We keep getting the same request from battery labs and pilot lines. They dry coated electrodes and finished cells in small batches, and a single oven ties everything to one recipe. I want a triple chamber vacuum drying oven, with each chamber running its own cycle. Each should take two trays of 650 x 500 x 80 mm, one above the other, at up to 12 kg a tray. The load has to reach 180 °C within 8 hours, and a batch runs 12 to 48 hours. Operators want to see the load while it runs. Nothing inside a chamber may be copper, zinc or paint, because specks of those ruin cells.

The customer's side is fixed: one pump of 8 l/s with a KF25 connection, nitrogen at 1 bar in 6.35 mm tube, and 380 V three-phase with neutral on a 32 A circuit. The oven also switches the pump, which draws 3 A. A chamber should be under 200 Pa within 5 minutes. Closing a door should take one hand and less than 100 N. If the power fails, people must still be able to get their load out. Outer panels stay below 55 °C in a 25 °C room, and a dead heater must be replaceable on site without dismantling a chamber.

It gets a 1.65 m wide place in a row, handles included. It must roll in through a doorway 1.2 m wide and 2.1 m high, and weigh no more than 850 kg empty. Plan for 150 a year. I'd like it to cost us under €15,000 to build, so watch anything that needs heavy plate, long machining or big tooling.

**Design reasoning**

**Three chambers in one place**

Three trays side by side are 1,950 mm wide, more than the whole place. Turned, they take 1,500 mm and leave 25 mm for each of six insulated walls. So I stack the chambers at a pitch of 560 mm. Each is 800 x 600 x 300 mm inside with 90 mm of fibre blanket round it.

The controls could go on the roof, but that is over 1.8 m up and in the rising heat. I put them in a cabinet 280 mm wide on the right side, set back 98 mm so that the door latches have room in front of it.

**One bar on a flat box**

Vacuum sets the chamber's structure. A bare roof of 3.04 mm stainless, 600 mm deep, would see 0.101 x 600² / 12 over a section of 1.54 mm³ per mm, nearly 2,000 MPa. Plain plate at 150 MPa must be about 11 mm thick in roof and floor, and 5.5 mm in the 300 mm high walls. That weighs some 110 kg a chamber, against about 63 kg for 3.04 mm sheet with folded ribs. Three such chambers would add about 140 kg and break the mass limit, and heavy plate is what the cost aim warns against.

So each liner is laser-cut and folded 304, with three hoops of 46 x 40 mm channel and four ribs on the rear wall. The widest bare strip is 137 mm, at the ends of the rear wall: 0.101 x 137² / 12 / 1.54 = 103 MPa. On the welded and stress-relieved chamber only the 15 mm front flange is milled, because the seal needs it flat.

**A door that the atmosphere closes**

The gasket's centreline encloses 836 x 336 mm, so the atmosphere presses with 28 kN. A rigid door would pass any misalignment under that force into hinges and latch. Instead the door carries a floating plate of 17 mm aluminium 6061. Four springs lay it on a silicone gasket; then the pump takes hold and the plate moves 1.5 mm until it lands on the flange. That squeezes the 6.5 mm bead by 23%, whatever the hinges do. At the section through the window the plate's mean stress is 0.101 x 800 x 300² / 8 / (480 x 17² / 6) = 39 MPa. The window's corners raise that, and long heat weakens 6061-T6, so the peak there has to be worked out against the yield point of the aged metal, and the reserve then tested.

The window has three panes, and only the inner one bears vacuum. It is 10 mm toughened glass spanning 130 mm between its seal lips: 0.101 x 130² / 8 / 16.7 = 13 MPa, against about 120 MPa at breakage.

The latch now has to beat the springs, 400 N together, and the light rubber lip round the chamber's mouth. The hinges take half. The cam's last ramp rises 5 mm in 8 degrees, or 36 mm per radian, so 200 N needs 7.2 N m. That is about 50 N at the middle of the grip, before friction. Screw clamps would also close the door, but not with one movement of one hand.

The springs also protect against overpressure. 400 N over 0.28 m² is 1.4 kPa, so the plate lifts before the relief valve opens at 2 kPa. A 2 mm orifice limits each nitrogen line to about 1 l/s.

**Heat without wires in the vacuum**

Heated shelves would warm the trays directly, but they need feedthroughs and cables among solvent vapour and flakes. I heat the roof and floor from outside, and nitrogen refills help carry the heat to the load. Eight steel-clad mica plates serve each chamber. The front two are 1,100 W, because flange and door lose heat, and the others 380 W: 4,480 W, or 20.4 A at 220 V. One chamber on each phase balances the supply.

The plates slide in from the left under backing bars, which slit saddles of spring strip press down. A cover in the left skin opens the way to them. This also sets the hinge post. At 50.8 mm deep it leaves 12.7 mm to the front plate; a 63.5 mm post like the latch side's would touch it.

A hot chamber grows. From the middle of the front rib to a rear foot it is about 630 mm, and 630 x 17e-6 x 180 K = 1.9 mm. The feet therefore slide on laminate pads round steel sleeves, in slots that point at one fixed point. Bellows in the vacuum branches, and bends in gas tubes and vent hoses, follow the movement.

**Pipes, power and people**

Each chamber has its own vacuum and nitrogen valves on two shared headers. The vacuum header ends in a coned sump with a drain, since solvent will condense there. A hand valve in the cabinet's front, beside each door, lets that chamber up to air without power. Door sensors bar heat, vacuum and gas while a door is open, and a separate limiter cuts the heaters at 320 °C.

**Making 150 a year**

At this volume I want few dedicated tools. Frame members are sawn tube and bar, welded, then drilled from templates so that distortion doesn't matter; panel holes are wide to suit. Skins, ribs and cabinet are cut sheet, folded. Pressure plates and pane retainers are milled from plate. Tools pay where the shape repeats: 900 of each hinge leaf a year justify investment casting, and the silicone seals and latch grips are moulded. Heaters, valves, glass, blankets, castors, feet and switchgear are bought.

**Building it**

The frame is welded, drilled and coated. Chambers are welded, milled, passivated and leak tested, then get side blankets, heaters and floor blankets on the bench. They slide into the frame from the left, lowest first. The remaining blankets, pipes, skins and cabinet follow, then gaskets, shelves, doors and latches. The vent hoses are taped along the right blankets before that side's skin covers them. Covers go on last, before the electrical, vacuum and heat tests.

**Against the brief**

The model that follows still lacks two changes asked for below: front castors further out and a better view of the load. Both hold up its release.

- Own cycles of 12 to 48 hours: to be tested. Each chamber has its own heaters, controller and valves, but they must take turns at the one pump.
- Trays: met. The shelf mesh is 738 x 578 mm, for trays of 650 x 500 mm; port baffles take 17.5 mm of depth over the upper shelf. The lower shelf has 93 mm of clear height for a tray's 80 mm.
- 12 kg a tray: met. I rate a shelf at 15 kg. Pulled out to its stop with the tray at the front, each 11.1 mm side rod then carries about 11 N m, or 84 MPa, against a yield point of about 127 MPa for 304 at 200 °C.
- 180 °C in 8 hours: to be tested. I estimate seven hours until the probe reads 200 °C, with the coolest of the load then near 190 °C.
- 200 Pa in 5 minutes: to be tested. 144 l at 8 l/s gives 18 s x 6.2 = 112 s before pipe losses and outgassing.
- Clean interior: met with stainless steel, bare aluminium, glass, silicone and FKM.
- Seeing the load: missed. Each door has a window, but it shows only the middle 114 mm of the chamber's height, and there is no lamp inside. The upper tray stands at mid-height, so its rim is 80 - 57 = 23 mm above the view; the lower one has 93 - 80 = 13 mm free over it. A lamp must shine in through the glass, and I ask the buyer whether trays with open fronts would do.
- Latch below 100 N: to be tested, about 50 N plus friction.
- Load out without power: met. A row can close the way to the rear, so the hand valves stand in the cabinet's front. A valve's 4 mm seat passes about 2.5 l/s at first, which would fill 144 l in a minute; the hose makes that a few minutes. Then the latch opens by hand.
- Panels below 55 °C: to be tested. Two plain panes would leave the window's outside 175 x 0.07 / 0.22 = 56 K over the room, near 80 °C, and burn a hand. So a third pane, 4 mm thick, is glued on the door's face, and the two behind it have a heat-reflecting coating on their front sides. From load to room that makes 0.07 + 0.20 + 0.21 + 0.02 + 0.09 = 0.59 m²K/W, and 175 x 0.09 / 0.59 = 27 K, or 52 °C at the outside. The metal round the glass will add to that. How much heat the steel reveal leads to the door's face has to be worked out before release, and may call for an insulating joint at the window seat; then the window is tested against the same 55 °C.
- Heater change on site: to be tried. It needs over 910 mm free on the left, so an oven in a row must be rolled out first. The cabinet's door, on the right side, asks for the same.
- Supply: met, about 24 A of the circuit's 32 A with pump and controls.
- Connections: met, KF25 and 6.35 mm tube.
- Size: met. It is 1,484 mm wide and 1,067 mm deep over handles and ports, and 1,833 mm high. That fits the 1,650 mm place and, rolled in sideways, the doorway of 1,200 x 2,100 mm.
- Mass: to be weighed. I estimate the pieces at about 760 kg, and the specification carries that. Even two castors alone would bear 380 kg each, against 500 kg rated.
- Cost: not costed. Ribbed sheet, three like chambers, shared headers and few tools serve it, but the whole parts list and the labour must be priced against €15,000 before release.

Some weak spots remain. Heating only roof and floor leaves the load at an estimated 190 to 203 °C from front to rear when the probe reads 200 °C. While heating, the flange's corners see high local thermal stress, perhaps 480 MPa. That is why the roof climbs at only 0.4 K/min above 100 °C. But that stress is still over twice the yield point of 304, so I must work out how many batches the corners bear, and draw a more flexible joint between flange and liner if they are too few. A cycling test then has to confirm it. Drops will stay on the flat rim round the sump's cone, so the header wants rinsing as well as weekly draining. The gaskets want renewing yearly, and the oven may be rolled only with its doors latched. With them open it can tip forward, so the front castors must move out under the doors; how far, and the clearance there, has to be worked out.

design.py (build123d, millimetres) builds the pieces and their assembly, and ends with product, the parts list, where each made piece names the folder of its shop programs. Its other words: bodies: what moves as one, the first standing still; joins: how the copies of a body hold; joints: a tree, each at 0 in the pose drawn; stops: copies that meet at the end of a range; springs: their two ends; order: each copy with the way it comes from, and how far; show: about six seconds of the product at work; bends: pressed aside as the other moves; carries: the load of its use; yearly: how many are made in a year; spec: the ratings, loads, sizes and flows of such a product; drives: what moves each axis; tools: tool points with their payload; harnesses: wires and cables with their ends, holds and runs, cut to length. Part 1 of 6:

FILE: design.py
"""Triple chamber vacuum drying oven: three wall-heated vacuum chambers in a skinned frame, with a control cabinet."""

import functools
import math

from build123d import *


# Sheet gauges and stock sections
THIN, LIGHT, SKIN, PANEL_T, WALL, PLATE_6, PLATE_10, PLATE_13 = 0.91, 1.21, 1.52, 1.9, 3.04, 6.35, 9.53, 12.7
BEND_R, SEAM, CUT_R = 2, 0.5, 1
TUBE, TUBE_WALL, TUBE_R, THIN_TUBE_R = 38.1, 2, 4, 3
DEEP_TUBE, POST_WALL, POST_R = 63.5, 6.35, 8
CLEAR = {3: 3.4, 4: 4.5, 5: 5.5, 6: 6.6, 8: 9, 16: 17.5, 18: 18.5}
LOOSE = {5: 6.6, 6: 8}  # where a panel's screws go into the welded frame, whose holes are drilled after welding
COARSE = {3: 0.5, 4: 0.7, 5: 0.8, 6: 1, 8: 1.25, 16: 2}  # ISO 261 pitches
G14, G14_PITCH, G14_CORE = 13.16, 1.337, 11.8  # ISO 228 G1/4
CLINCH_NUTS = {3: (4.2, 6.3, 1.5), 4: (5.4, 7.9, 2), 5: (6.4, 8.7, 2), 6: (8.7, 11, 4)}  # hole, body, its height
BREAK = 0.5  # chamfer on turned edges
DRILL_POINT = math.tan(math.radians(31)) / 2  # height of a drill's cone for each mm of its diameter

# Housing: x from the middle of the doors, y from the body's front, z from the floor
HALF, DEPTH, BASE_Z, TOP_Z = 570, 890, 120, 1830
CANOPY_H, ROOF_LIP = 16, 45
TIERS, PITCH = range(3), 560
MOUTH_X, MOUTH_Z, MOUTH_RETURN = 455, 195, 30  # half sizes of the opening round each flange
MOUTH_SEAL_T, MOUTH_SLEEVE, MOUTH_SLEEVE_L, MOUTH_LIP_H = 2, 3.5, 26, 11
MOUTH_LIP_ROOT, MOUTH_LIP_TIP = (11, 13), (17, 18)  # inner and outer face, out from the flange's rim
HATCH_Y, HATCH_Z, HATCH_R, HATCH_LAP, HATCH_SCREW_Y = (60, 640), 185, 6, 12, (84, 350, 616)  # ways to the heaters in the left side
HATCH_SCREWS = [(y, side * (HATCH_Z + HATCH_LAP)) for y in HATCH_SCREW_Y for side in (-1, 1)]
COVER_X, COVER_H, COVER_RETURN, COVER_RETURN_X, SERVICE_H = 567.5, 750, 15, 526, 165
COVER_SCREW_Z, SERVICE_SCREW_Z, SERVICE_HOLES = (40, 375, 710), (65, 140), (44, 26, 26)  # outlet, drain and inlet
VENT_SLOT, VENT_COLUMNS, VENT_ROWS, VENT_INSET = (90, 6), (7, 110), (3, 16), 76  # length and width; count and pitch
SENSOR_X, SENSOR_Z, SENSOR_D, SENSOR_PITCH, SENSOR_SPAN, SENSOR_BOSS = 510, 150, 18, 1, (-45, 5), 12  # door sensors in the right stile
BUFFER_D, BUFFER_STUD = 25, 10  # the doors' closing stops on the latch post
GROMMET_Y, GROMMET_Z, GROMMET_D = 820, (-186, 210), 40  # power and signal ways into the cabinet
GROMMETS = [(GROMMET_Y, z) for z in GROMMET_Z] + [(160, SENSOR_Z), (160, -30)]  # the last two are the door sensor's and the vent hose's

# Frame
SILL_W, SILL_T = 101.6, 9.525
FRAME_X, FRAME_FRONT, FRAME_REAR, FRAME_TOP = HALF - SKIN, SKIN, DEPTH - SKIN, TOP_Z - SKIN
FRAME_Z = BASE_Z + SILL_T
POST_X, REAR_POST_Y, POST_L = FRAME_X - TUBE / 2, FRAME_REAR - TUBE / 2, FRAME_TOP - FRAME_Z
HINGE_POST_DEEP = 50.8  # the front heaters pass behind it
LEFT_SPAN = (FRAME_FRONT + HINGE_POST_DEEP, FRAME_REAR - TUBE)
RIGHT_SPAN = (FRAME_FRONT + DEEP_TUBE, FRAME_REAR - TUBE)
RAIL_X = FRAME_X - TUBE
BEARER_Z = [FRAME_Z + DEEP_TUBE / 2 + i * PITCH for i in TIERS]
TOP_RAIL_Z = FRAME_TOP - TUBE / 2
FRONT_RAIL_Z = [FRAME_Z + TUBE / 2 + i * PITCH for i in TIERS] + [1770]
SIDE_SCREW_Y, SIDE_SCREW_Z = (160, 490, 820), BEARER_Z + [TOP_RAIL_Z]
FASCIA_SCREW_X = (-400, 0, 400)
RIVET_NUT_D, RIVET_NUT_HEAD, RIVET_NUT_COLLAR, RIVET_NUT_L, RIVET_NUT_NECK = 7, 8, 9, 9, 3  # M5, in the thin-walled tubes
FLOOR_X, FLOOR_GAP, FLOOR_LIP, FLOOR_SCREW_X, FLOOR_SCREW_Y = 486, 5, 20, 477, (100, 445, 790)

# Feet and castors
FOOT_X, FOOT_Y, FOOT_D, FOOT_PAD, FOOT_STEM = 512, (58, DEPTH - 58), 78, 7, 165
BOSS_D, BOSS_H = 25.4, 16
CASTOR_Y, CASTOR_TRAIL, CASTOR_TOP, CASTOR_BOLTS, CASTOR_PLATE = (175, DEPTH - 175), 30, (85, 100), (60, 80), 7
FORK_T, AXLE_D = 5, 12
WHEEL_D, WHEEL_W, WHEEL_CROWN, WHEEL_LIFT, CASTOR_SWIVEL = 80, 42, 15, 0.5, (-120, 0, -10, 0)
WHEEL_Z = WHEEL_D / 2 + WHEEL_LIFT

# Chamber: y from the flange's face, z from its middle
ROOM_W, ROOM_D, ROOM_H, ROOM_R = 800, 600, 300, 12
LINER_X, LINER_Z, LINER_END = ROOM_W / 2 + WALL, ROOM_H / 2 + WALL, ROOM_D + WALL
LINER_SEAM_Z = 50  # over the middle on the right, under it on the left, clear of the runners
FLANGE_W, FLANGE_H, FLANGE_T, FLANGE_R, SEAL_Y = 900, 380, 15, 10, 17
GROOVE_LAND, GROOVE_W, GROOVE_DEEP, DOVETAIL, DOVETAIL_ENTRY, DOVETAIL_ENTRY_R = 11, 14, 5, 1.5, 15, 5
GASKET_H, GASKET_FOOT, GASKET_ROOT, GASKET_TIP, GASKET_GRIP = 6.5, 2.6, 6, 3, 0.25  # squeezed 23 %, it fills 83 % of its groove
LIP_H, LIP_REACH, LIP_ROOT, LIP_TIP = 7.5, 4.5, 1.3, 0.5
RIB_W, RIB_H, RIB_R, RIB_HORN = 46, 40, 4, 7
HOOP_Y, REAR_RIB_X = (160, 310, 460), (-240, -80, 80, 240)
CARRIER_Y, CARRIER_X, WELD_PLAY = HOOP_Y[::2], 564, 0.2
CARRIER_SLOT, CARRIER_SLOT_IN, CARRIER_SLOT_TURN = (20, 16.2), 1, 30  # length and width; set in from the cold sleeve; the rear pair's angle
SLEEVE_D, SLEEVE_BORE, SLEEVE_PLAY, SLEEVE_WASHER = 15.875, 12, 0.3, (23, 8.4, 4)  # DIN 6340: outside, bore, thickness
SLING_X, SLING_Z, SLING_D = 545, 14, 11
PAD_T, PAD_D, PAD_BORE, INSERT_D, INSERT_HOLE, INSERT_L, INSERT_BEVEL = 16, 31.75, 16.5, 15.875, 16, 14, 1
SLEEVE_L = PAD_T + WALL + SLEEVE_PLAY
CHAMBER_Z = [z + DEEP_TUBE / 2 + PAD_T + RIB_H + LINER_Z for z in BEARER_Z]
PORT_Z, GAS_PORT_X, SENSE_PORT_X, PROBE_X, PROBE_Z, AIR_PORT_Z, RELIEF_Z = 60, -320, 320, 160, 130, -30, 40
TUBE_PORTS = [(GAS_PORT_X, PORT_Z), (SENSE_PORT_X, PORT_Z), (PROBE_X, PROBE_Z), (SENSE_PORT_X, AIR_PORT_Z)]
STUB_PORTS = [*TUBE_PORTS, (PROBE_X, RELIEF_Z)]
STUB_D, STUB_SPIGOT, STUB_BORE, STUB_L, STUB_THREAD, STUB_DRILLED, PORT_TUBE_L = 19.05, 13.9, 8, 102, 14, 18, 100
BAFFLE_W, BAFFLE_H, BAFFLE_GAP, BAFFLE_FOOT = 70, 50, 16, 14
SHELF_Z, SHELF_W, SHELF_D, SHELF_ROD, SHELF_R, SHELF_KG = (-125, -10), 792, 580, 11.112, 22, 15
SHELF_BARS, BAR_PITCH, BAR_H, BAR_TONGUE, BAR_TAPER, BAR_COPE = 4, 140, 18, (16, 7), 30, 1  # tongue: length and height
MESH_PITCH, MESH_WIRE, MESH_CELLS = 32, 2, (23, 18)
RUNNER, RUNNER_WALL, RUNNER_L = 19.05, 2, 560
SHELF_STOP, SHELF_STOP_Y, SHELF_OUT = (10, 20), -250, 320  # width and length; place on the runner; travel

# Heaters and insulation
HEATER_X, HEATER_W, HEATER_T, HEATER_REACH = (-540, 370), 64, 4, 80  # HEATER_REACH: from the middle of the hoop that bears its spring
HEATER_Y = [y + side * HEATER_REACH for y in CARRIER_Y for side in (-1, 1)]
HEATER_VOLTS, HEATER_WATTS, FRONT_HEATER_WATTS = 220, 380, 1100  # the front plates make up for what flange and door lose
HEATER_BOX, HEATER_POLES, HEATER_SCREW_X = (28, 30, 24), 12, -500
HEATER_BOX_X = HEATER_X[0] + HEATER_BOX[0] / 2
CLAMP_X, CLAMP_Y, CLAMP_GAP = (-507, 366), (33, 40), 1  # CLAMP_Y: root and edge of the lips, which stay CLAMP_GAP off the liner
CLAMP_TONGUE_X, CLAMP_TONGUE_W, CLAMP_TOP = (372, 381, 391), 40, HEATER_T + SKIN  # the tongue's two bends and its end
SADDLE_T, SADDLE_R, SADDLE_SLOPE, SADDLE_WEB, SADDLE_FREE = 0.76, 4, 35, 25, 7  # SADDLE_FREE: degrees that it is bent further
SADDLE_FINGERS, SADDLE_PITCH, SADDLE_SLIT, SADDLE_SLOT, SADDLE_WINDOW = 7, 105, 10, (12, 8), (30, 20)
SADDLE_L = SADDLE_FINGERS * SADDLE_PITCH - SADDLE_SLIT
SADDLE_ROOT = HEATER_REACH - (RIB_H - CLAMP_TOP) / math.tan(math.radians(SADDLE_SLOPE))
SADDLE_STUD_X, SADDLE_STUD_L, SADDLE_STUD_FOOT, SADDLE_NUT_D, SADDLE_NUT_H = 210, 16, 7, 14.2, 6
WELL_X, WELL_Y, WELL_D, WELL_WALL, WELL_L, WELL_THREAD = -510, (128, 58), 6.35, 1.5, 210, 10  # WELL_Y: on the roof, on the floor
WELL_Z, WELL_PROBE_L, WELL_PROBE_HEAD = (WELL_D / 2, CLAMP_TOP + WELL_D / 2), 200, 16
LAGGING, LAGGING_Y = 90, 25
LAGGING_END = LINER_END + LAGGING
PIN_X, PIN_D = 300, 3

# Door: z from its middle
DOOR_H, DOOR_R, DOOR_FRONT, DOOR_BACK, DOOR_SWING = 545, 25, -80, -10, 120
WINDOW_W, WINDOW_H, WINDOW_R, REVEAL_DEEP, SEAT_LIP = 320, 114, 28, 35, 3
PANE_LAP, PANE_T, RING_WALL, RING_LIP, RING_INSET, RING_SQUEEZE = 13, 10, 2.5, 2.5, 8, 0.5  # the ring has room to swell in its rebate
RETAINER_RIM, RETAINER_REBATE, RETAINER_T, RETAINER_SINK, RETAINER_SINK_D, PLATE_THREAD = 35, 17, 16.5, 5.5, 10, 11
REBATE_DEEP = PANE_T + 2 * (RING_LIP - RING_SQUEEZE)
FRONT_LAP, FRONT_PANE_T, REVEAL_VENT = 12, 4, 3  # the third pane, on the door's face
WINDOW_SCREWS = [(x, z) for x in (-130, 0, 130) for z in (-83, 83)] + [(-186, 0), (186, 0)]
SEAT_Y = DOOR_FRONT + REVEAL_DEEP
STILE_W, STILE_T, STILE_L, BEAM_T, BEAM_WALL, BEAM_Z, LINER_GAP = 41.275, 7.938, 505, 25.4, 1.5, 135, 3
CARRIER_BACK = DOOR_BACK - LIGHT
SHIM_T, SHIM_L = PANEL_T, 110  # between latch stile and shell, chosen to fit
PLATE_T, PLATE_GAP, FLOAT_IN, FLOAT_OUT = 17, GASKET_H - GROOVE_DEEP, 3, 4  # floating pressure plate
PLATE_Y = SEAL_Y - PLATE_GAP - PLATE_T
SPRING_X, SPRING_D, SPRING_WIRE, SPRING_COILS, SPRING_L, SPRING_FREE = 437, 16, 2, 6, 24, 36  # 100 N each
SPRINGS = [(x, z) for x in (-SPRING_X, SPRING_X) for z in (-BEAM_Z, BEAM_Z)]
SHOULDER_D, SHOULDER_L, SHOULDER_HEAD, SHOULDER_THREAD = 8, 40, (13, 5.5), 11  # ISO 7379 with M6
GUIDE_SLOT, GUIDE_SINK, GUIDE_LAND, CUP_D, CUP_L = (12.5, 8.8), (18, 14.5), 4.5, 22, 40  # the plate's stepped slots; the cups
SHOULDER_END = SHOULDER_L - FLOAT_OUT - GUIDE_LAND  # from the plate's air side
CUP_DEEP, CUP_SEAT, CUP_POCKET, CUP_R = SPRING_L - FLOAT_IN, SHOULDER_END - FLOAT_IN, SPRING_D + 3, CUP_D / 2 - 0.05
PULL_X, PULL_L, PULL_H, PULL_W, PULL_BAR, PULL_FOOT, PULL_SCREWS, PULL_SEAT = 505, 185, 56, 27, 17, 30, (-75, 75), 10
DOUBLER, DOUBLER_R = (64, 220), 6  # behind the pull handle
CARD_X, CARD_Z, CARD_W, CARD_H, CARD_RIM, CARD_BACK_T, CARD_RIM_T, CARD_PANE_T = -378, -9, 298, 222, 11, 3, 4, 2
CARD_SCREWS = [(x, z) for x in (-126, 126) for z in (-87, 96)] + [(0, 4)]
CARD_SINK, CARD_SINK_D, CARD_HOLE, CARD_MOUTH = 1.5, 7, 4, 8

# Door hinge, about its pin
HINGE_OFF, HINGE_Y, HINGE_Z = 12, DOOR_BACK / 2, (-165, 165)
HINGE_X = -HALF - HINGE_OFF
LEAF_T, LEAF_W, LEAF_H, LEAF_SCREW_Y, LEAF_SCREW_Z = 8, 47, 90, 33, (-30, 0, 30)
KNUCKLE_R, KNUCKLE_H, HINGE_PIN_D, HINGE_PLAY = 11, 43, 10, 0.5
LEAF_R, LEAF_WEB, HINGE_LUG, HINGE_LUG_T, THRUST_H, CAST_R = 5, 13, 22, 8, 1, 0.8
BUSH_D, BUSH_L, BUSH_FLANGE_D, BUSH_FLANGE_T = 13, 10, 16, 1.5
LEAF_FACES = (HINGE_OFF - LEAF_T, HINGE_OFF)
THRUST_FACES = (-KNUCKLE_H / 2 - BUSH_FLANGE_T, KNUCKLE_H / 2 + BUSH_FLANGE_T + HINGE_PLAY)
HINGE_PIN_R, HINGE_PIN_L, PIN_HEAD_D, PIN_HEAD_H = HINGE_PIN_D / 2 - 0.02, LEAF_H + 5, 14, 3
CLIP_GROOVE_D, CLIP_GROOVE = 8, (-LEAF_H - 1.3, -LEAF_H - 0.2)  # DIN 6799

# Latch: x out from the body's side, (y, z) from the body's front and the door's middle
PIVOT, NOSE, NOSE_SCREW, LATCH_STOP = (42, 14), (-47, -3), (-59, -4), (12, 5)
ROLLER = (-27, 2)  # behind the lever
PIVOT_D, ROLLER_D, ROLLER_W, ROLLER_PIN_D, STOP_D, DOWEL_D, DOWEL_L = 12, 16, 8, 8, 12, 8, 22
LATCH_BOSS_R, LATCH_EYE_R, LATCH_SWING = 20, 13, 90
HEEL_Y, HEEL_DROP, DOWEL_REACH = (11.5, 17), 20, 17  # from the pivot
ARCH_CROWN, ARCH_BROW, ARCH_R, NOSE_R, THROAT_R, TIP_R, EYE_NECK = 12, 11, 45, 16, 6, 2, (11.5, 8)
HOOK_R, CAM_DWELL, CAM_RAMPS = 8.5, 2, ((10, 5), (17, 22))  # the dwell in degrees; each ramp's end in degrees and mm
LATCH_BASE, KEEPER, LATCH_PLATE_R = ((3, 56), (-32, 46)), ((-55, DOOR_BACK), (-37, 41)), 4
BASE_SCREWS = [(y, z) for y in (15, 42) for z in (-21, 36)]
KEEPER_SCREWS = [(y, z) for y in (-45, -20) for z in (-27, 31)]
DOWEL = (PIVOT[0] - DOWEL_REACH, PIVOT[1] - HEEL_Y[0] + DOWEL_D / 2)
PIVOT_WASHER, WASHER_T, WAVE_GAP = (24, 13), 2.5, 1.8  # outside and bore; the wave washer is 0.7 flat and 2.6 free
PIN_PLAY, DOWEL_HOLE, PIN_END, PIN_LEAD = 0.05, DOWEL_D - 0.03, -10.5, 0.3
CAM_X = PLATE_13 + WASHER_T
LEVER_X = CAM_X + PLATE_10
# thread, shank, its length, head, its height, socket, its depth
PIVOT_PIN = (8, PIVOT_D - PIN_PLAY, WASHER_T + 2 * PLATE_10 + WAVE_GAP, 20, 4, 5, 4)
ROLLER_PIN = (6, ROLLER_PIN_D - PIN_PLAY, ROLLER_W + 0.2, 12, 2.5, 4, 3)
STOP_PIN = (6, STOP_D, 8, STOP_D, 4, 5, 4)
SHANK_Y, SHANK_W, CRANK_Z, CRANK_ANGLE, SHANK_END = -27, 15, (-38, -82), 21, -175
CRANK_R, KEY_HOLE_D, KEY_HOLE_Z = 12, 5, (-130, -160)
CRANK = (CRANK_Z[0] - CRANK_Z[1]) * math.tan(math.radians(CRANK_ANGLE))
GRIP_ROWS = [(-50, 16, 22), (-82, 17, 25), (-100, 18, 28), (-140, 18, 29), (-168, 17, 27), (-176, 15, 23), (-180, 8, 13)]  # z, thick, wide

# Vacuum and nitrogen lines
PIPE_D, PIPE_WALL, PIPE_R = 25.4, 1.6, 50
PIPE_BORE, PIPE_HOLE, STUB_HOLE = PIPE_D - 2 * PIPE_WALL, 25.5, STUB_SPIGOT + 0.1
KF_D, KF_RECESS, KF_RECESS_DEEP, KF_RIM, KF_TAPER, KF_L, KF_WEB, KF_ARM = 40, 26.2, 2.5, 3, 15, 20, 3.9, 50  # ISO 2861 KF25
KF_CLAMP_D, KF_CLAMP_W, KF_CLAMP_SCREW, KF_CLAMP_LUG = 56, 16, 33, 10
BELLOWS_D, BELLOWS_BORE, BELLOWS_L, BELLOWS_PLY, BELLOWS_FOLDS, BELLOWS_STROKE, BRANCH_DROP = 33, 23, 50, 0.15, 14, 3, 100
CUFF_L, CUFF_FLOOR = 6, 3
PORT_FACE_Y = SEAL_Y + ROOM_D + PORT_TUBE_L + KF_L
HEADER_Y = PORT_FACE_Y + KF_WEB + KF_ARM
HEADER_Z = (FRAME_Z + TUBE + WALL, FRAME_TOP - TUBE - 20)
VALVE_Z = [z + PORT_Z for z in CHAMBER_Z]
BELLOWS_FOOT = KF_ARM + KF_WEB + KF_L + CUFF_FLOOR + BELLOWS_L
BRANCH_TOP = BELLOWS_FOOT + CUFF_FLOOR
VACUUM_X, GAS_X, GAS_HEADER, SERVICE_Z, OUTLET_Z, OUTLET_L = -150, -460, 25.4, 215, 230, 96
SUMP_W, SUMP_H, SUMP_BORE, SUMP_DEEP, SUMP_SEAT = 44.45, 25.4, 25, 9, 3.5  # the vacuum header's drained foot
SUMP_TOP, DRAIN_Z = HEADER_Z[0] + SUMP_H, HEADER_Z[0] + SUMP_H / 2
END_PLATE_W, END_PLATE_R, END_PLATE_EDGE, END_SCREW_X = 52, 4, 14, (-15, 15)
HEADER_SCREW_X = [x + u for x in (VACUUM_X, GAS_X) for u in END_SCREW_X]
STAY_L, STAY_H, STAY_SLOT, STAY_SLOT_Y, STAY_SLOT_Z, CAP_INSET = 76, 56, 16, 62, -40, 0.5
NIPPLE_L, GAS_VALVE_L, FITTING_L, FITTING_GRIP, GAS_TUBE_D, GAS_TUBE_WALL, GAS_TUBE_R = 12, 50, 25, 15, 6.35, 0.9, 20
BONDED_SEAL_T, NIPPLE_BORE, NIPPLE_BORE_L, NIPPLE_ORIFICE, NIPPLE_ROOT = 2, 6, 18, 2, 11.2
NIPPLE_SEAT, NIPPLE_END = NIPPLE_L - BONDED_SEAL_T, NIPPLE_L + 10
GAS_VALVE_X, GAS_DROP = GAS_X + GAS_HEADER / 2 + NIPPLE_L + GAS_VALVE_L / 2, 120
GAS_VALVE_Z = [z - GAS_DROP for z in VALVE_Z]
POPPET_LIFT, PLUNGER_LIFT = 7, 2
AIR_SEAT, AIR_BODY_L, AIR_TURNS = 31, 45, 2  # hand vent valves, in the cabinet's front
AIR_NECK_D, AIR_NECK_FLATS, AIR_NECK_L, AIR_NECK_PLAY, AIR_INLET_L, AIR_NUT = 16, 14, 13, 0.4, 26, (22, 5)  # M16 x 1; the nut's flats and height
AIR_VALVE_Z = (495, 765, 1615)  # each beside its own door, clear of the control panel
PORT_THREAD_L, PLUG_H, RELIEF_L = 10, 7, 40  # what screws into a G1/4 port
AIR_LIFT = AIR_TURNS * COARSE[8]

# Ways of the wiring in the body
BLOCK_X, BLOCK_W, BLOCK_PITCH, BLOCK_ENTRY, BLOCK_EAR, BLOCK_SEAT = POST_X - 6, 22, 11, 20, -26, 10  # porcelain terminal
TRAY_Y, TRAY_Z, TRAY_W, TRAY_H, TRAY_GAP, TRAY_TIE_X = 846, 200, 66, 20, 3, (-300, -50, 200, 460)
TRAY_LUG, TRAY_SCREW, TRAY_SLOT = (32, 19.05), (RAIL_X - 20, 864), 12
FEED_TIE_X, FEED_Y = (-420, -170, 80, 400), TRAY_Y + 16  # the heaters' leads, under the tray
TIE_SLOT, TIE_SLOT_Y, MOUNT_W, MOUNT_H, SENSOR_TIE_Y, SENSOR_TIE_Z = (10, 3), 8, 28, 6, 205, (470, 750, 1030, 1310, 1590)
TAPE_Y, TAPE_Z = (230, 630), 25  # the wall probes' leads, on the left blanket; TAPE_Y also serves the vent hoses, on the right one
BOND_X, BOND_Y, LUG_H, STUD_L, STUD_FOOT, STUD_FOOT_H = 512, 720, 2, 12, 13, 0.8
LOCK_WASHERS = {5: (10, 5.3, 0.6), 6: (11, 6.4, 0.7)}  # DIN 6798: outside, bore, thickness

# Cabinet
CAB_W, CAB_FRONT, CAB_STILE, CAB_RAIL = 280, 98, 37, 39
CAB_SIDE, CAB_X, CAB_Y, CAB_Z = HALF + CAB_W, HALF + CAB_W / 2, (CAB_FRONT + DEPTH) / 2, (BASE_Z + TOP_Z) / 2
CAB_D, CAB_H = DEPTH - CAB_FRONT, TOP_Z - BASE_Z
CAB_FLANGE, CAB_REBATE, CAB_LIP, CAB_RELIEF, CAB_NOTCH, FOAM_T, FOAM_W = 32, 21, 15, 5, 3, 6, 10
CAB_SCREW_Y = (2 * CAB_Y - REAR_POST_Y, REAR_POST_Y)
CAB_DOOR_GAP, CAB_DOOR_T = 2.5, 17
CAB_DOOR_W, CAB_DOOR_H = CAB_D - 2 * (CAB_STILE + CAB_DOOR_GAP), CAB_H - 2 * (CAB_RAIL + CAB_DOOR_GAP)
BUTT_Y, BUTT_Z = DEPTH - CAB_STILE - CAB_DOOR_GAP / 2, [CAB_Z + k * 688 for k in (-1, 0, 1)]
BUTT_W, BUTT_H, BUTT_T, BUTT_SCREW = 25, 50, 6, 15
LOCK_Y, LOCK_Z, LOCK_W, LOCK_SPAN, LOCK_BARREL, LOCK_SCREW_Z = 196, 1003, 32, (-131, 70), 22, (-115, 50)
LOCK_CAM = (-CAB_REBATE - SKIN - 3, -CAB_REBATE - SKIN)
INTERLOCK_Z, INTERLOCK_Y, INTERLOCK_GAP, INTERLOCK_TAB = 1450, 35, 10, (52, 40)  # sensor on the front stile
FAN_Z, FAN_CUT, FAN_DEEP, ISOLATOR_Z, ISOLATOR_BOX, GLAND_X = (420, 1650), 125, 60, 1350, (70, 70, 62), (50, -50)  # in the rear wall
ISOLATOR_PLATE_T, ISOLATOR_SCREWS, ISOLATOR_THREAD = 8, (48, 48), 9  # four-hole fixing
SUPPLY_GLAND, PUMP_GLAND = (32, 18.4), (20, 8)  # thread and cable

# Control panel, about its middle
PANEL_Z, PANEL_W, PANEL_H, PANEL_SEAT_H = 1189, 212, 786, 11
PANEL_Y = CAB_FRONT + SKIN + PANEL_SEAT_H - 2 * PANEL_T
PANEL_BAR_Z = 128
PANEL_BAR, PANEL_LEDGE, PANEL_NOTCH, PANEL_SEAT_R = 18, 15, (190, 40), 3
PANEL_SCREWS = [(x, 186 * k) for x in (-98, 98) for k in range(-2, 3)] + [(0, PANEL_BAR_Z)]
SCREEN_Z, SCREEN, SCREEN_CUT, SCREEN_DEEP, SCREEN_GLASS = 214, (184, 144), (172.4, 132.4), 44, (144, 87)
TOP_ROW = [(52 * k, 79) for k in (-1.5, -0.5, 0.5, 1.5)]
START_ROW, SWITCH_ROW, CONTROLLER_ROW = ([(59 * k, z) for k in (-1, 0, 1)] for z in (17, -46, -123))
BUTTON_HOLE, BUTTON_TRAVEL, SWITCH_CUT, CONTROLLER_CUT = 22.3, 3, 31, 45  # IEC 60947-5-1 holes, IEC 61554 cut-outs

# Backplate and switchgear
SPACER_L, BACKPLATE_Y, BACKPLATE_Z, BACKPLATE_W, BACKPLATE_H, BACKPLATE_LIP = 20, 490, 1000, 520, 1060, 16
BACKPLATE_T, COLLAR_H, SPACER_STUD = 2.66, 1.4, 10
GEAR_X = HALF + SPACER_L + BACKPLATE_T
SPACER_Y = (BACKPLATE_Y - 244, BACKPLATE_Y + 244)
DIN_W, DIN_H, DIN_L, DIN_Z = 35, 7.5, 380, (400, 200, 0, -415)  # EN 60715 top-hat rail
DUCT_W, DUCT_H, DUCT_L, DUCT_Z, RISER_Y, RISER_L = 40, 80, 388, (500, 300, 100, -100, -325), (-215, 215), 1050
SLOT_W, SLOT_PITCH, FIXING_SLOT = 15, 25, 8
RAIL_SCREW_Y, RISER_SCREW_Z = (-178, 178), (-450, 0, 450)
RELAY_Z, RELAY_Y, SINK_W, SINK_H, SINK_L, SINK_SCREW, SINK_SCREW_Z, RELAY_SCREW = -215, (0, 75, 150), 50, 50, 100, 29, 35, 23.8
BOARD_Y, BOARD, BOARD_T, BOARD_R, BOARD_HOLES, BOARD_HOLE_D, BOARD_POST = -100, (110, 80), 1.6, 2, (100, 70), 3.2, 10
BOARD_ROW, BOARD_PITCH, BOARD_IN_X = 33, 5.08, -37  # its terminal blocks
CONTROL_VOLTS, COILS = 24, {f"{valve}{i + 1}": watts for i in TIERS for valve, watts in (("VAC", 20), ("GAS", 8))}
EARTH_STUD = (60, -510)
# Units on the rails: rail, places along it, (width, height, depth), nose, shoulder, ways, height of the wire entries
RAIL_UNITS = {
    "Main breaker": (0, [125], (72, 82, 66), 45, 46, 4, 32),
    "Heater breaker": (0, [25, 50, 75], (18, 82, 66), 45, 46, 1, 32),
    "Control breaker": (0, [0], (18, 82, 66), 45, 46, 1, 32),
    "Pump breaker": (0, [-50], (44, 82, 66), 45, 46, 3, 32),
    "Power supply": (0, [-125], (105, 90, 55), 45, 34, 4, 22),
    "PLC": (1, [-100], (150, 90, 80), 54, 40, 18, 22),
    "Analogue module": (1, [0], (50, 90, 80), 54, 40, 6, 22),
    "Temperature limiter": (1, [75, 100, 125], (22.5, 90, 100), 50, 72, 5, 22),
    "Contactor": (2, [*RELAY_Y, -50], (45, 80, 88), 44, 52, 3, 36),
    "Control relay": (2, [-125], (27, 76, 68), 36, 28, 3, 16),
    "Signal terminals": (3, [-150], (62, 48, 42), 10, 38, 12, 20),
    "Valve terminals": (3, [-75], (62, 48, 42), 10, 38, 12, 20),
    "Pump terminals": (3, [0], (25, 48, 42), 10, 38, 4, 20),
    "Power terminals": (3, [75], (41, 48, 42), 10, 38, 5, 24),
    "Earth terminals": (3, [125], (41, 48, 42), 10, 38, 5, 24),
}
COIL_ENTRY, PROBE_ENTRY = 9, 60  # second rows on contactors and limiters
CONTROL_LANE, POWER_LANE, PROBE_LANE = 17, 41, 66  # heights of the three looms in the ducts


# ---------------------------------------------------------------- sketches and features

X, Y, Z = Vector(1, 0, 0), Vector(0, 1, 0), Vector(0, 0, 1)
CUT = Mode.SUBTRACT
ORIGIN = [(0, 0)]


def grid(us, vs):
    return [(u, v) for u in us for v in vs]


def both(size):
    return (-size, size)


def spaced(count, pitch):
    return [pitch * (k - (count - 1) / 2) for k in range(count)]


def corners(w, h):
    return grid(both(w / 2), both(h / 2))


def rounded(w, h, r=0, places=ORIGIN):
    with BuildSketch() as shape:
        with Locations(*places):
            RectangleRounded(w, h, r) if r > 0 else Rectangle(w, h)
    return shape.sketch


def between(us, vs, r=0):
    return rounded(abs(us[1] - us[0]), abs(vs[1] - vs[0]), r, [(sum(us) / 2, sum(vs) / 2)])


def discs(d, places=ORIGIN):
    with BuildSketch() as shape:
        with Locations(*places):
            Circle(d / 2)
    return shape.sketch


def slots(length, width, places, turn=0):
    with BuildSketch() as shape:
        with Locations(*places):
            SlotOverall(length, width, rotation=turn)
    return shape.sketch


def hexagon(flats):
    with BuildSketch() as shape:
        RegularPolygon(flats / 2, 6, major_radius=False)
    return shape.sketch


def outline(points):
    """A polygon of (u, v), or (u, v, radius) where the corner is round."""
    area = sum(a[0] * b[1] - a[1] * b[0] for a, b in zip(points, [*points[1:], points[0]]))
    with BuildSketch() as shape:
        Polygon(*[p[:2] for p in (points if area > 0 else points[::-1])], align=None)
        for u, v, radius in (p for p in points if len(p) == 3):
            fillet(shape.vertices().sort_by_distance((u, v, 0))[0], radius)
    return shape.sketch


def folded(path, t, r=BEND_R):
    """The section of bent sheet: path is one face, the metal lies to its left, r is the inner radius."""
    ways = [(Vector(*b) - Vector(*a)).normalized() for a, b in zip(path, path[1:])]
    near, far = [], []
    for point, before, after in zip(path, [ways[0], *ways], [*ways, ways[-1]]):
        other = Vector(*point) + Z.cross(before + after) * (t / (1 + before.dot(after)))
        turn = before.cross(after).Z
        radii = [(), ()] if abs(turn) < 1e-9 else [(r + t,), (r,)] if turn > 0 else [(r,), (r + t,)]
        near.append((*point, *radii[0]))
        far.append((other.X, other.Y, *radii[1]))
    return outline(near + far[::-1])


def across(axis, level):
    """The sketch plane across an axis: (y, z) across x, (x, z) across y, (x, y) across z."""
    return {"x": Plane.YZ.offset(level), "y": Plane.XZ.offset(-level), "z": Plane.XY.offset(level)}[axis]


def prism(sketch, axis, span, mode=Mode.ADD):
    extrude(across(axis, min(span)) * sketch, max(span) - min(span), dir={"x": X, "y": Y, "z": Z}[axis], mode=mode)


def block(xs, ys, zs, mode=Mode.ADD):
    prism(between(xs, ys), "z", zs, mode)


def drill(d, axis, span, places=ORIGIN):
    prism(discs(d, places), axis, span, CUT)


def turned(profile, mode=Mode.ADD):
    """Revolves a profile of (radius, z) about z."""
    revolve(Plane.XZ * outline(profile), Axis.Z, mode=mode)


def tap_drill(d):
    return round(d - COARSE[d] + 0.01, 1)


def drill_form(d, depth):
    """What a drill takes from z = 0 downward, with its cone."""
    with BuildPart() as part:
        turned([(0, 0), (d / 2, 0), (d / 2, -depth), (0, -depth - DRILL_POINT * d)])
    return part.part


def blind(form, *places):
    for place in places:
        add(place * form, mode=CUT)


def aim(at, way, x_dir=None):
    """A place whose own z points along way."""
    return Location(Plane(origin=at, z_dir=way, x_dir=x_dir or (Y if abs(way.X) > 0.5 else X)))


def countersunk(d, x, thickness, places):
    """Holes for ISO 10642 screws, from the face at x toward -x."""
    with Locations(*[aim((x, y, z), X) for y, z in places]):
        CounterSinkHole(CLEAR[d] / 2, 1.12 * d, thickness, 90)


def rivet_holes(way, points, width=TUBE):
    """Countersunk holes for flush rivet nuts, in the wall that looks along way; the points lie in the tube's middle plane."""
    with Locations(*[aim(Vector(p) + way * width / 2, way) for p in points]):
        CounterSinkHole(RIVET_NUT_D / 2, RIVET_NUT_HEAD / 2, TUBE_WALL, 90)


def box_tube(w, h, wall, axis, span, r=TUBE_R):
    prism(rounded(w, h, r), axis, span)
    prism(rounded(w - 2 * wall, h - 2 * wall, r - wall), axis, span, CUT)


def round_tube(d, bore, length):
    with BuildPart() as part:
        prism(discs(d), "z", (0, length))
        drill(bore, "z", (0, length))
    return part.part


def bush(d, bore, length, bevel=BREAK):
    """A turned sleeve, chamfered at its top."""
    with BuildPart() as part:
        turned([(bore / 2, 0), (d / 2, 0), (d / 2, length - bevel), (d / 2 - bevel, length), (bore / 2, length)])
    return part.part


def bent_stock(d, points, radius, wall=None):
    """Rod or tube along a polyline with round corners."""
    with BuildPart() as part:
        with BuildLine() as path:
            FilletPolyline(*points, radius=radius)
        with BuildSketch(Plane(points[0], z_dir=points[1] - points[0])):
            Circle(d / 2)
            if wall:
                Circle(d / 2 - wall, mode=CUT)
        sweep(path=path.line)
    return part.part


def elbow(first, second):
    """A way down z from the origin for first, then along -x for second."""
    return [Vector(0, 0, 0), Vector(0, 0, -first), Vector(-second, 0, -first)]


def tray(w, h, depth, t):
    """A pan on z = 0 with four flanges up and relieved corners."""
    edge = t + BEND_R + SEAM
    for axis, size, length in (("y", w / 2, h / 2), ("x", h / 2, w / 2)):
        prism(folded([(-size, depth), (-size, 0), (size, 0), (size, depth)], t), axis, both(length - edge))


def swung(point, degrees, about=(0, 0)):
    arm = (Vector(*point) - Vector(*about)).rotate(Axis.Z, degrees)
    return (about[0] + arm.X, about[1] + arm.Y)


# ---------------------------------------------------------------- frame, feet and castors

def sill(side):
    with BuildPart() as part:
        block((side * (FRAME_X - SILL_W - FOOT_X), side * (FRAME_X - FOOT_X)), (FRAME_FRONT + BEND_R, FRAME_REAR), (0, SILL_T))
        drill(CLEAR[16], "z", (0, SILL_T), grid([0], FOOT_Y))
        drill(8, "z", (0, SILL_T), [(u, y + v) for y in CASTOR_Y for u, v in corners(*CASTOR_BOLTS)])
        drill(5, "z", (0, SILL_T), grid([side * (FLOOR_SCREW_X - FOOT_X)], FLOOR_SCREW_Y))
    return part.part


def make_left_sill():
    return sill(-1)


def make_right_sill():
    return sill(1)


def make_foot_boss():
    return bush(BOSS_D, 16, BOSS_H)


def make_hinge_post():
    middle = FRAME_FRONT + HINGE_POST_DEEP / 2
    with BuildPart() as part:
        box_tube(TUBE, HINGE_POST_DEEP, POST_WALL, "z", (0, POST_L), POST_R)
        drill(6, "x", (-TUBE / 2, 0), [(y - middle, z - FRAME_Z) for y, z in hinge_holes()])
    return part.part


def make_latch_post():
    middle = FRAME_FRONT + DEEP_TUBE / 2
    with BuildPart() as part:
        box_tube(TUBE, DEEP_TUBE, POST_WALL, "z", (0, POST_L), POST_R)
        drill(5, "x", (0, TUBE / 2), [(y - middle, z - FRAME_Z) for y, z in latch_holes()])
        drill(6, "y", (-DEEP_TUBE / 2, 0), [(0, z - FRAME_Z) for z in buffer_heights()])
    return part.part


def hinge_holes():
    return [(HINGE_Y + LEAF_SCREW_Y, z + h + s) for z in CHAMBER_Z for h in HINGE_Z for s in LEAF_SCREW_Z]


def latch_holes():
    return [(y, z + v) for z in CHAMBER_Z for y, v in BASE_SCREWS]


def rear_screw_heights():
    return [BASE_Z + z for z in SERVICE_SCREW_Z] + [BASE_Z + SERVICE_H + k * COVER_H + z for k in range(2) for z in COVER_SCREW_Z]


def buffer_heights():
    return [z + v for z in CHAMBER_Z for v in both(BEAM_Z)]


def rear_post(cabinet):
    with BuildPart() as part:
        box_tube(TUBE, TUBE, TUBE_WALL, "z", (0, POST_L))
        rivet_holes(Y, [(0, 0, z - FRAME_Z) for z in rear_screw_heights()])
        if cabinet:
            rivet_holes(X, [(0, 0, z - FRAME_Z) for z in SIDE_SCREW_Z])
    return part.part


def make_rear_post():
    return rear_post(False)


def make_cabinet_post():
    return rear_post(True)


def air_neck(play, places=ORIGIN):
    """Two flats keep the vent valve from turning."""
    return discs(AIR_NECK_D + play, places) & rounded(AIR_NECK_FLATS + play, 2 * AIR_NECK_D, 0, places)


def make_tray_lug():
    """About its tapped hole, with its top on z = 0; its end toward +x is welded to a rear post."""
    (length, width), root = TRAY_LUG, RAIL_X - TRAY_SCREW[0]
    with BuildPart() as part:
        block((root - length, root), both(width / 2), (-PLATE_6, 0))
        drill(5, "z", (-PLATE_6, 0))
    return part.part


def bearer(side_holes, side):
    """From y = 0 at the front post."""
    start, end = RIGHT_SPAN if side > 0 else LEFT_SPAN
    with BuildPart() as part:
        box_tube(TUBE, DEEP_TUBE, TUBE_WALL, "y", (0, end - start))
        drill(INSERT_HOLE, "z", (0, DEEP_TUBE / 2), [(0, SEAL_Y + y - start) for y in CARRIER_Y])
        rivet_holes(X * side, [(0, y - start) for y in side_holes])
        if side > 0:
            rivet_holes(Z, [(BLOCK_X - POST_X, GROMMET_Y + BLOCK_EAR - start)], DEEP_TUBE)
    return part.part


def make_left_bearer():
    return bearer(SIDE_SCREW_Y, -1)


def make_right_bearer():
    return bearer((*SIDE_SCREW_Y, CAB_SCREW_Y[0], *SPACER_Y), 1)


def make_bearer_insert():
    """Tapped M8 for the chamber; the weld fills its bevel and is dressed flush with the bearer."""
    return bush(INSERT_D, 8, INSERT_L, INSERT_BEVEL)


def top_rail(side_holes, side):
    start, end = RIGHT_SPAN if side > 0 else LEFT_SPAN
    with BuildPart() as part:
        box_tube(TUBE, TUBE, TUBE_WALL, "y", (0, end - start))
        rivet_holes(X * side, [(0, y - start) for y in side_holes])
        rivet_holes(Z, [(0, y - start) for y in FLOOR_SCREW_Y])
    return part.part


def make_top_rail():
    return top_rail(SIDE_SCREW_Y, -1)


def make_cabinet_rail():
    return top_rail((*SIDE_SCREW_Y, CAB_SCREW_Y[0]), 1)


def make_front_rail():
    with BuildPart() as part:
        box_tube(TUBE, TUBE, TUBE_WALL, "x", both(RAIL_X))
        rivet_holes(-Y, grid(FASCIA_SCREW_X, [0]))
    return part.part


def make_rear_rail():
    with BuildPart() as part:
        box_tube(TUBE, TUBE, TUBE_WALL, "x", both(RAIL_X))
        rivet_holes(Z, grid(HEADER_SCREW_X, [0]))
    return part.part


def make_rivet_nut():
    """As set: its neck is upset to a collar behind the tube's wall."""
    r, head = RIVET_NUT_D / 2, RIVET_NUT_HEAD / 2
    with BuildPart() as part:
        turned([(0, 0), (head, 0), (r, r - head), (r, -RIVET_NUT_L), (0, -RIVET_NUT_L)])
        prism(discs(RIVET_NUT_COLLAR), "z", (-RIVET_NUT_NECK, -TUBE_WALL))
        drill(CLEAR[5], "z", (-RIVET_NUT_NECK, 0))
        drill(5, "z", (-RIVET_NUT_L, 0))
    return part.part


def make_levelling_foot():
    r = FOOT_D / 2
    with BuildPart() as part:
        turned([(0, FOOT_PAD), (r, FOOT_PAD), (r, 16, 3), (13, 29), (10, 32), (8, 32), (8, FOOT_STEM - 1), (7, FOOT_STEM), (0, FOOT_STEM)])
        prism(hexagon(26), "z", (31, 45))
    return part.part


def make_foot_pad():
    with BuildPart() as part:
        turned([(0, 0), (FOOT_D / 2 - 1, 0, 1.5), (FOOT_D / 2 - 1, FOOT_PAD), (0, FOOT_PAD)])
    return part.part


def make_castor_plate():
    """Hangs from z = 0, with the upper race and the king pin."""
    with BuildPart() as part:
        prism(rounded(*CASTOR_TOP, 8), "z", (-CASTOR_PLATE, 0))
        turned([(0, 0), (29, 0), (29, -12), (6, -12), (6, -20.1), (11, -20.1), (11, -24), (0, -24)])
        drill(CLEAR[8], "z", (-CASTOR_PLATE, 0), corners(*CASTOR_BOLTS))
    return part.part


def make_castor_fork():
    axle, cheek = WHEEL_Z - BASE_Z, WHEEL_W / 2 + 2
    side = [(-26, -14), (28, -14), (CASTOR_TRAIL + 15, axle - 13, 11), (CASTOR_TRAIL - 10, axle - 13, 11), (-26, -66, 8)]
    with BuildPart() as part:
        prism(outline(side), "x", both(cheek + FORK_T))
        block(both(cheek), (-22, 60), (-20, axle - 20), CUT)
        prism(discs(64), "z", (-20, -12))
        drill(12.1, "z", (-20, -12))
        prism(discs(AXLE_D, [(CASTOR_TRAIL, axle)]), "x", both(cheek + FORK_T + 4))
    return part.part


def make_castor_wheel():
    r, w = WHEEL_D / 2, WHEEL_W / 2
    half = [(AXLE_D / 2 + 0.05, w + 1.9), (11, w + 1.9), (12, w - 3), (r - WHEEL_CROWN - 3, w - 3), (r - WHEEL_CROWN - 1, w), (r, w, WHEEL_CROWN)]
    with BuildPart() as part:
        turned(half + [(p[0], -p[1], *p[2:]) for p in half[::-1]])
    return part.part


# ---------------------------------------------------------------- skins

def side_skin(side):
    """The side with the front stile, which is folded in beside each chamber; z = 0 is the lower edge."""
    edge, bend = MOUTH_X - HALF, MOUTH_X - HALF + 2 * SKIN + BEND_R

    def section(*path):
        return folded([(side * x, y) for x, y in path][::side], SKIN)

    prism(section((edge, 0), (0, 0), (0, DEPTH)), "z", (0, FRAME_TOP - BASE_Z))
    for z in CHAMBER_Z:
        low, high = z - BASE_Z - MOUTH_Z, z - BASE_Z + MOUTH_Z
        block((side * edge, side * bend), (0, SKIN), (low, high), CUT)
        prism(section((edge, MOUTH_RETURN), (edge, 0), (bend, 0)), "z", (low + SKIN, high - SKIN))
    skin_holes(LOOSE[5], grid(SIDE_SCREW_Y, SIDE_SCREW_Z))


def skin_holes(d, places):
    drill(d, "x", both(SKIN), [(y, z - BASE_Z) for y, z in places])


def door_switch_places():
    return [(SENSOR_X, z + SENSOR_Z) for z in CHAMBER_Z]

def make_left_skin():
    with BuildPart() as part:
        side_skin(-1)
        skin_holes(LOOSE[6], hinge_holes())
        for z in CHAMBER_Z:
            prism(between(HATCH_Y, [z - BASE_Z + v for v in both(HATCH_Z)], HATCH_R), "x", both(SKIN), CUT)
            skin_holes(CLINCH_NUTS[4][0], [(y, z + v) for y, v in HATCH_SCREWS])
    return part.part


def make_heater_cover():
    with BuildPart() as part:
        prism(between((HATCH_Y[0] - HATCH_LAP, HATCH_Y[1] + HATCH_LAP), both(HATCH_Z + 2 * HATCH_LAP), HATCH_R), "x", (-SKIN, 0))
        drill(CLEAR[4], "x", (-SKIN, 0), HATCH_SCREWS)
    return part.part


def make_right_skin():
    with BuildPart() as part:
        side_skin(1)
        skin_holes(LOOSE[5], latch_holes() + grid(CAB_SCREW_Y, SIDE_SCREW_Z) + grid(SPACER_Y, BEARER_Z[1:]))
        skin_holes(GROMMET_D, [(y, z + v) for z in CHAMBER_Z for y, v in GROMMETS])
        drill(CLEAR[SENSOR_D], "y", (0, SKIN), [(x - HALF, z - BASE_Z) for x, z in door_switch_places()])
        drill(LOOSE[6], "y", (0, SKIN), [(POST_X - HALF, z - BASE_Z) for z in buffer_heights()])
    return part.part


def make_sensor_boss():
    """Welded behind the stile, so that the sensor is set and changed from the front."""
    return bush(BOSS_D, SENSOR_D, SENSOR_BOSS)


def make_door_buffer():
    """Stands on the stile at z = 0, and stops the door 5 short of the sensor."""
    with BuildPart() as part:
        turned([*shank(6, BUFFER_STUD), (BUFFER_D / 2, 0), (BUFFER_D / 2, -DOOR_BACK, 2), (0, -DOOR_BACK)])
    return part.part


def flange_rim(grow):
    return rounded(FLANGE_W + 2 * grow, FLANGE_H + 2 * grow, FLANGE_R + grow)


def mouth_lip(face, mode):
    loft([across("y", -MOUTH_SEAL_T) * flange_rim(MOUTH_LIP_ROOT[face]), across("y", -MOUTH_LIP_H) * flange_rim(MOUTH_LIP_TIP[face])], ruled=True, mode=mode)


def mouth_seal_form():
    with BuildPart() as part:
        prism(rounded(2 * MOUTH_X, 2 * MOUTH_Z, CUT_R), "y", (0, MOUTH_SLEEVE_L))
        prism(flange_rim(MOUTH_LIP_ROOT[1]), "y", (-MOUTH_SEAL_T, 0))
        mouth_lip(1, Mode.ADD)
    return part.part


def make_mouth_seal():
    """Drawn free. Its sleeve is glued into the skins' opening; the inner lip shuts the gap round the flange, and the outer lip
    lies on the door's liner, so that no room air passes the pressure plate."""
    with BuildPart() as part:
        add(mouth_seal_form())
        mouth_lip(0, CUT)
        prism(flange_rim(MOUTH_SLEEVE), "y", (-MOUTH_SEAL_T, MOUTH_SLEEVE_L - MOUTH_SEAL_T), CUT)
        prism(flange_rim(0), "y", (0, MOUTH_SLEEVE_L), CUT)
    return part.part


def fascia(rail, low, high, returns):
    """A strip between the stiles, about the rail that it is screwed to; returns: at its lower and upper edge."""
    low, high = low - FRONT_RAIL_Z[rail], high - FRONT_RAIL_Z[rail]
    path = [(MOUTH_RETURN, high)] * returns[1] + [(0, high), (0, low)] + [(MOUTH_RETURN, low)] * returns[0]
    with BuildPart() as part:
        prism(folded(path, SKIN), "x", both(MOUTH_X - SEAM))
        drill(LOOSE[5], "y", (0, SKIN), grid(FASCIA_SCREW_X, [0]))
    return part.part


def make_bottom_fascia():
    return fascia(0, BASE_Z, CHAMBER_Z[0] - MOUTH_Z, (False, True))


def make_middle_fascia():
    return fascia(1, CHAMBER_Z[0] + MOUTH_Z, CHAMBER_Z[1] - MOUTH_Z, (True, True))


def make_top_fascia():
    return fascia(3, CHAMBER_Z[2] + MOUTH_Z, FRAME_TOP, (True, False))


def door_plan(inset, back):
    """The plan of doors and canopy, with their two round front corners."""
    x, front = HALF - inset, DOOR_FRONT + inset
    return outline([(-x, back), (-x, front, DOOR_R - inset), (x, front, DOOR_R - inset), (x, back)])


def door_wrap(back):
    return folded([(-HALF, back), (-HALF, DOOR_FRONT), (HALF, DOOR_FRONT), (HALF, back)], SKIN, DOOR_R - SKIN)


def make_roof():
    """Its top face is z = 0; the rear lip drops between the posts."""
    flat_end = DEPTH - 2 * SKIN - BEND_R
    with BuildPart() as part:
        prism(door_plan(0, DEPTH), "z", (-SKIN, 0))
        block(both(RAIL_X), (flat_end, DEPTH), (-SKIN, 0), CUT)
        prism(folded([(DEPTH, -ROOF_LIP), (DEPTH, 0), (flat_end, 0)], SKIN), "x", both(RAIL_X - SKIN))
        drill(LOOSE[5], "z", (-SKIN, 0), grid(both(POST_X), FLOOR_SCREW_Y))
    return part.part


def make_canopy_band():
    with BuildPart() as part:
        prism(door_wrap(0), "z", (0, CANOPY_H - SKIN))
    return part.part


def make_canopy_soffit():
    with BuildPart() as part:
        prism(door_plan(SKIN, 0), "z", (0, SKIN))
    return part.part


def make_floor_pan():
    front, rear = FRAME_FRONT + TUBE + FLOOR_GAP, FRAME_REAR - TUBE - FLOOR_GAP
    with BuildPart() as part:
        prism(folded([(front, FLOOR_LIP), (front, 0), (rear, 0), (rear, FLOOR_LIP)], THIN), "x", both(FLOOR_X))
        drill(LOOSE[5], "z", (0, THIN), grid(both(FLOOR_SCREW_X), FLOOR_SCREW_Y))
    return part.part


def make_rear_cover():
    """Lies on the rear posts at y = 0; its two returns stand between them."""
    edge, low, high = LIGHT + BEND_R + SEAM, SEAM, COVER_H - SEAM
    rows = [middle + z for middle in (VENT_INSET, COVER_H - VENT_INSET) for z in spaced(*VENT_ROWS)]
    with BuildPart() as part:
        prism(folded([(-COVER_RETURN, low), (LIGHT, low), (LIGHT, high), (-COVER_RETURN, high)], LIGHT), "x", both(COVER_RETURN_X))
        block(both(COVER_X), (0, LIGHT), (low + edge, high - edge))
        drill(LOOSE[5], "y", (0, LIGHT), grid(both(POST_X), COVER_SCREW_Z))
        prism(slots(*VENT_SLOT, grid(spaced(*VENT_COLUMNS), rows)), "y", (0, LIGHT), CUT)
    return part.part


def make_service_plate():
    with BuildPart() as part:
        block(both(COVER_X), (0, LIGHT), (0, SERVICE_H))
        drill(LOOSE[5], "y", (0, LIGHT), grid(both(POST_X), SERVICE_SCREW_Z))
        for d, (x, z) in zip(SERVICE_HOLES, ((VACUUM_X, OUTLET_Z), (VACUUM_X, DRAIN_Z), (GAS_X, SERVICE_Z))):
            drill(d, "y", (0, LIGHT), [(x, z - BASE_Z)])
    return part.part


def make_cable_tray():
    """A channel between the rear posts, open downward; its top is z = 0, with a pair of slots for each tie.
    Signal cables lie on it, the heaters' leads under it."""
    w = TRAY_W / 2
    ties = grid(TRAY_TIE_X, both(TIE_SLOT_Y)) + grid(FEED_TIE_X, [FEED_Y - TRAY_Y + v for v in both(TIE_SLOT_Y)])
    with BuildPart() as part:
        prism(folded([(w, -TRAY_H), (w, 0), (-w, 0), (-w, -TRAY_H)], LIGHT), "x", both(RAIL_X - TRAY_GAP))
        prism(slots(*TIE_SLOT, ties), "z", (-LIGHT, 0), CUT)
        prism(slots(TRAY_SLOT, CLEAR[5], grid(both(TRAY_SCREW[0]), [TRAY_SCREW[1] - TRAY_Y])), "z", (-LIGHT, 0), CUT)
    return part.part


def make_tie_mount():
    """The cable lies along x over its bridge."""
    with BuildPart() as part:
        prism(rounded(MOUNT_W, MOUNT_W, 2), "z", (0, 2))
        block(both(5.5), both(4), (2, MOUNT_H))
        block(both(3), both(4), (2, MOUNT_H - 1.6), CUT)
    return part.part


def make_grommet():
    r = GROMMET_D / 2
    with BuildPart() as part:
        turned([(r - 4, -SKIN - 2), (r + 2, -SKIN - 2), (r + 2, -SKIN), (r, -SKIN), (r, 0), (r + 3, 0), (r + 3, 2.5), (r - 4, 2.5)])
    return part.part


# ---------------------------------------------------------------- chamber

def mouth(grow):
    return rounded(ROOM_W + 2 * grow, ROOM_H + 2 * grow, ROOM_R + grow)


def make_liner_half():
    path = [(LINER_X, LINER_SEAM_Z), (LINER_X, LINER_Z), (-LINER_X, LINER_Z), (-LINER_X, -LINER_SEAM_Z)]
    with BuildPart() as part:
        prism(folded(path, WALL, ROOM_R), "y", (0, ROOM_D - FLANGE_T))
    return part.part
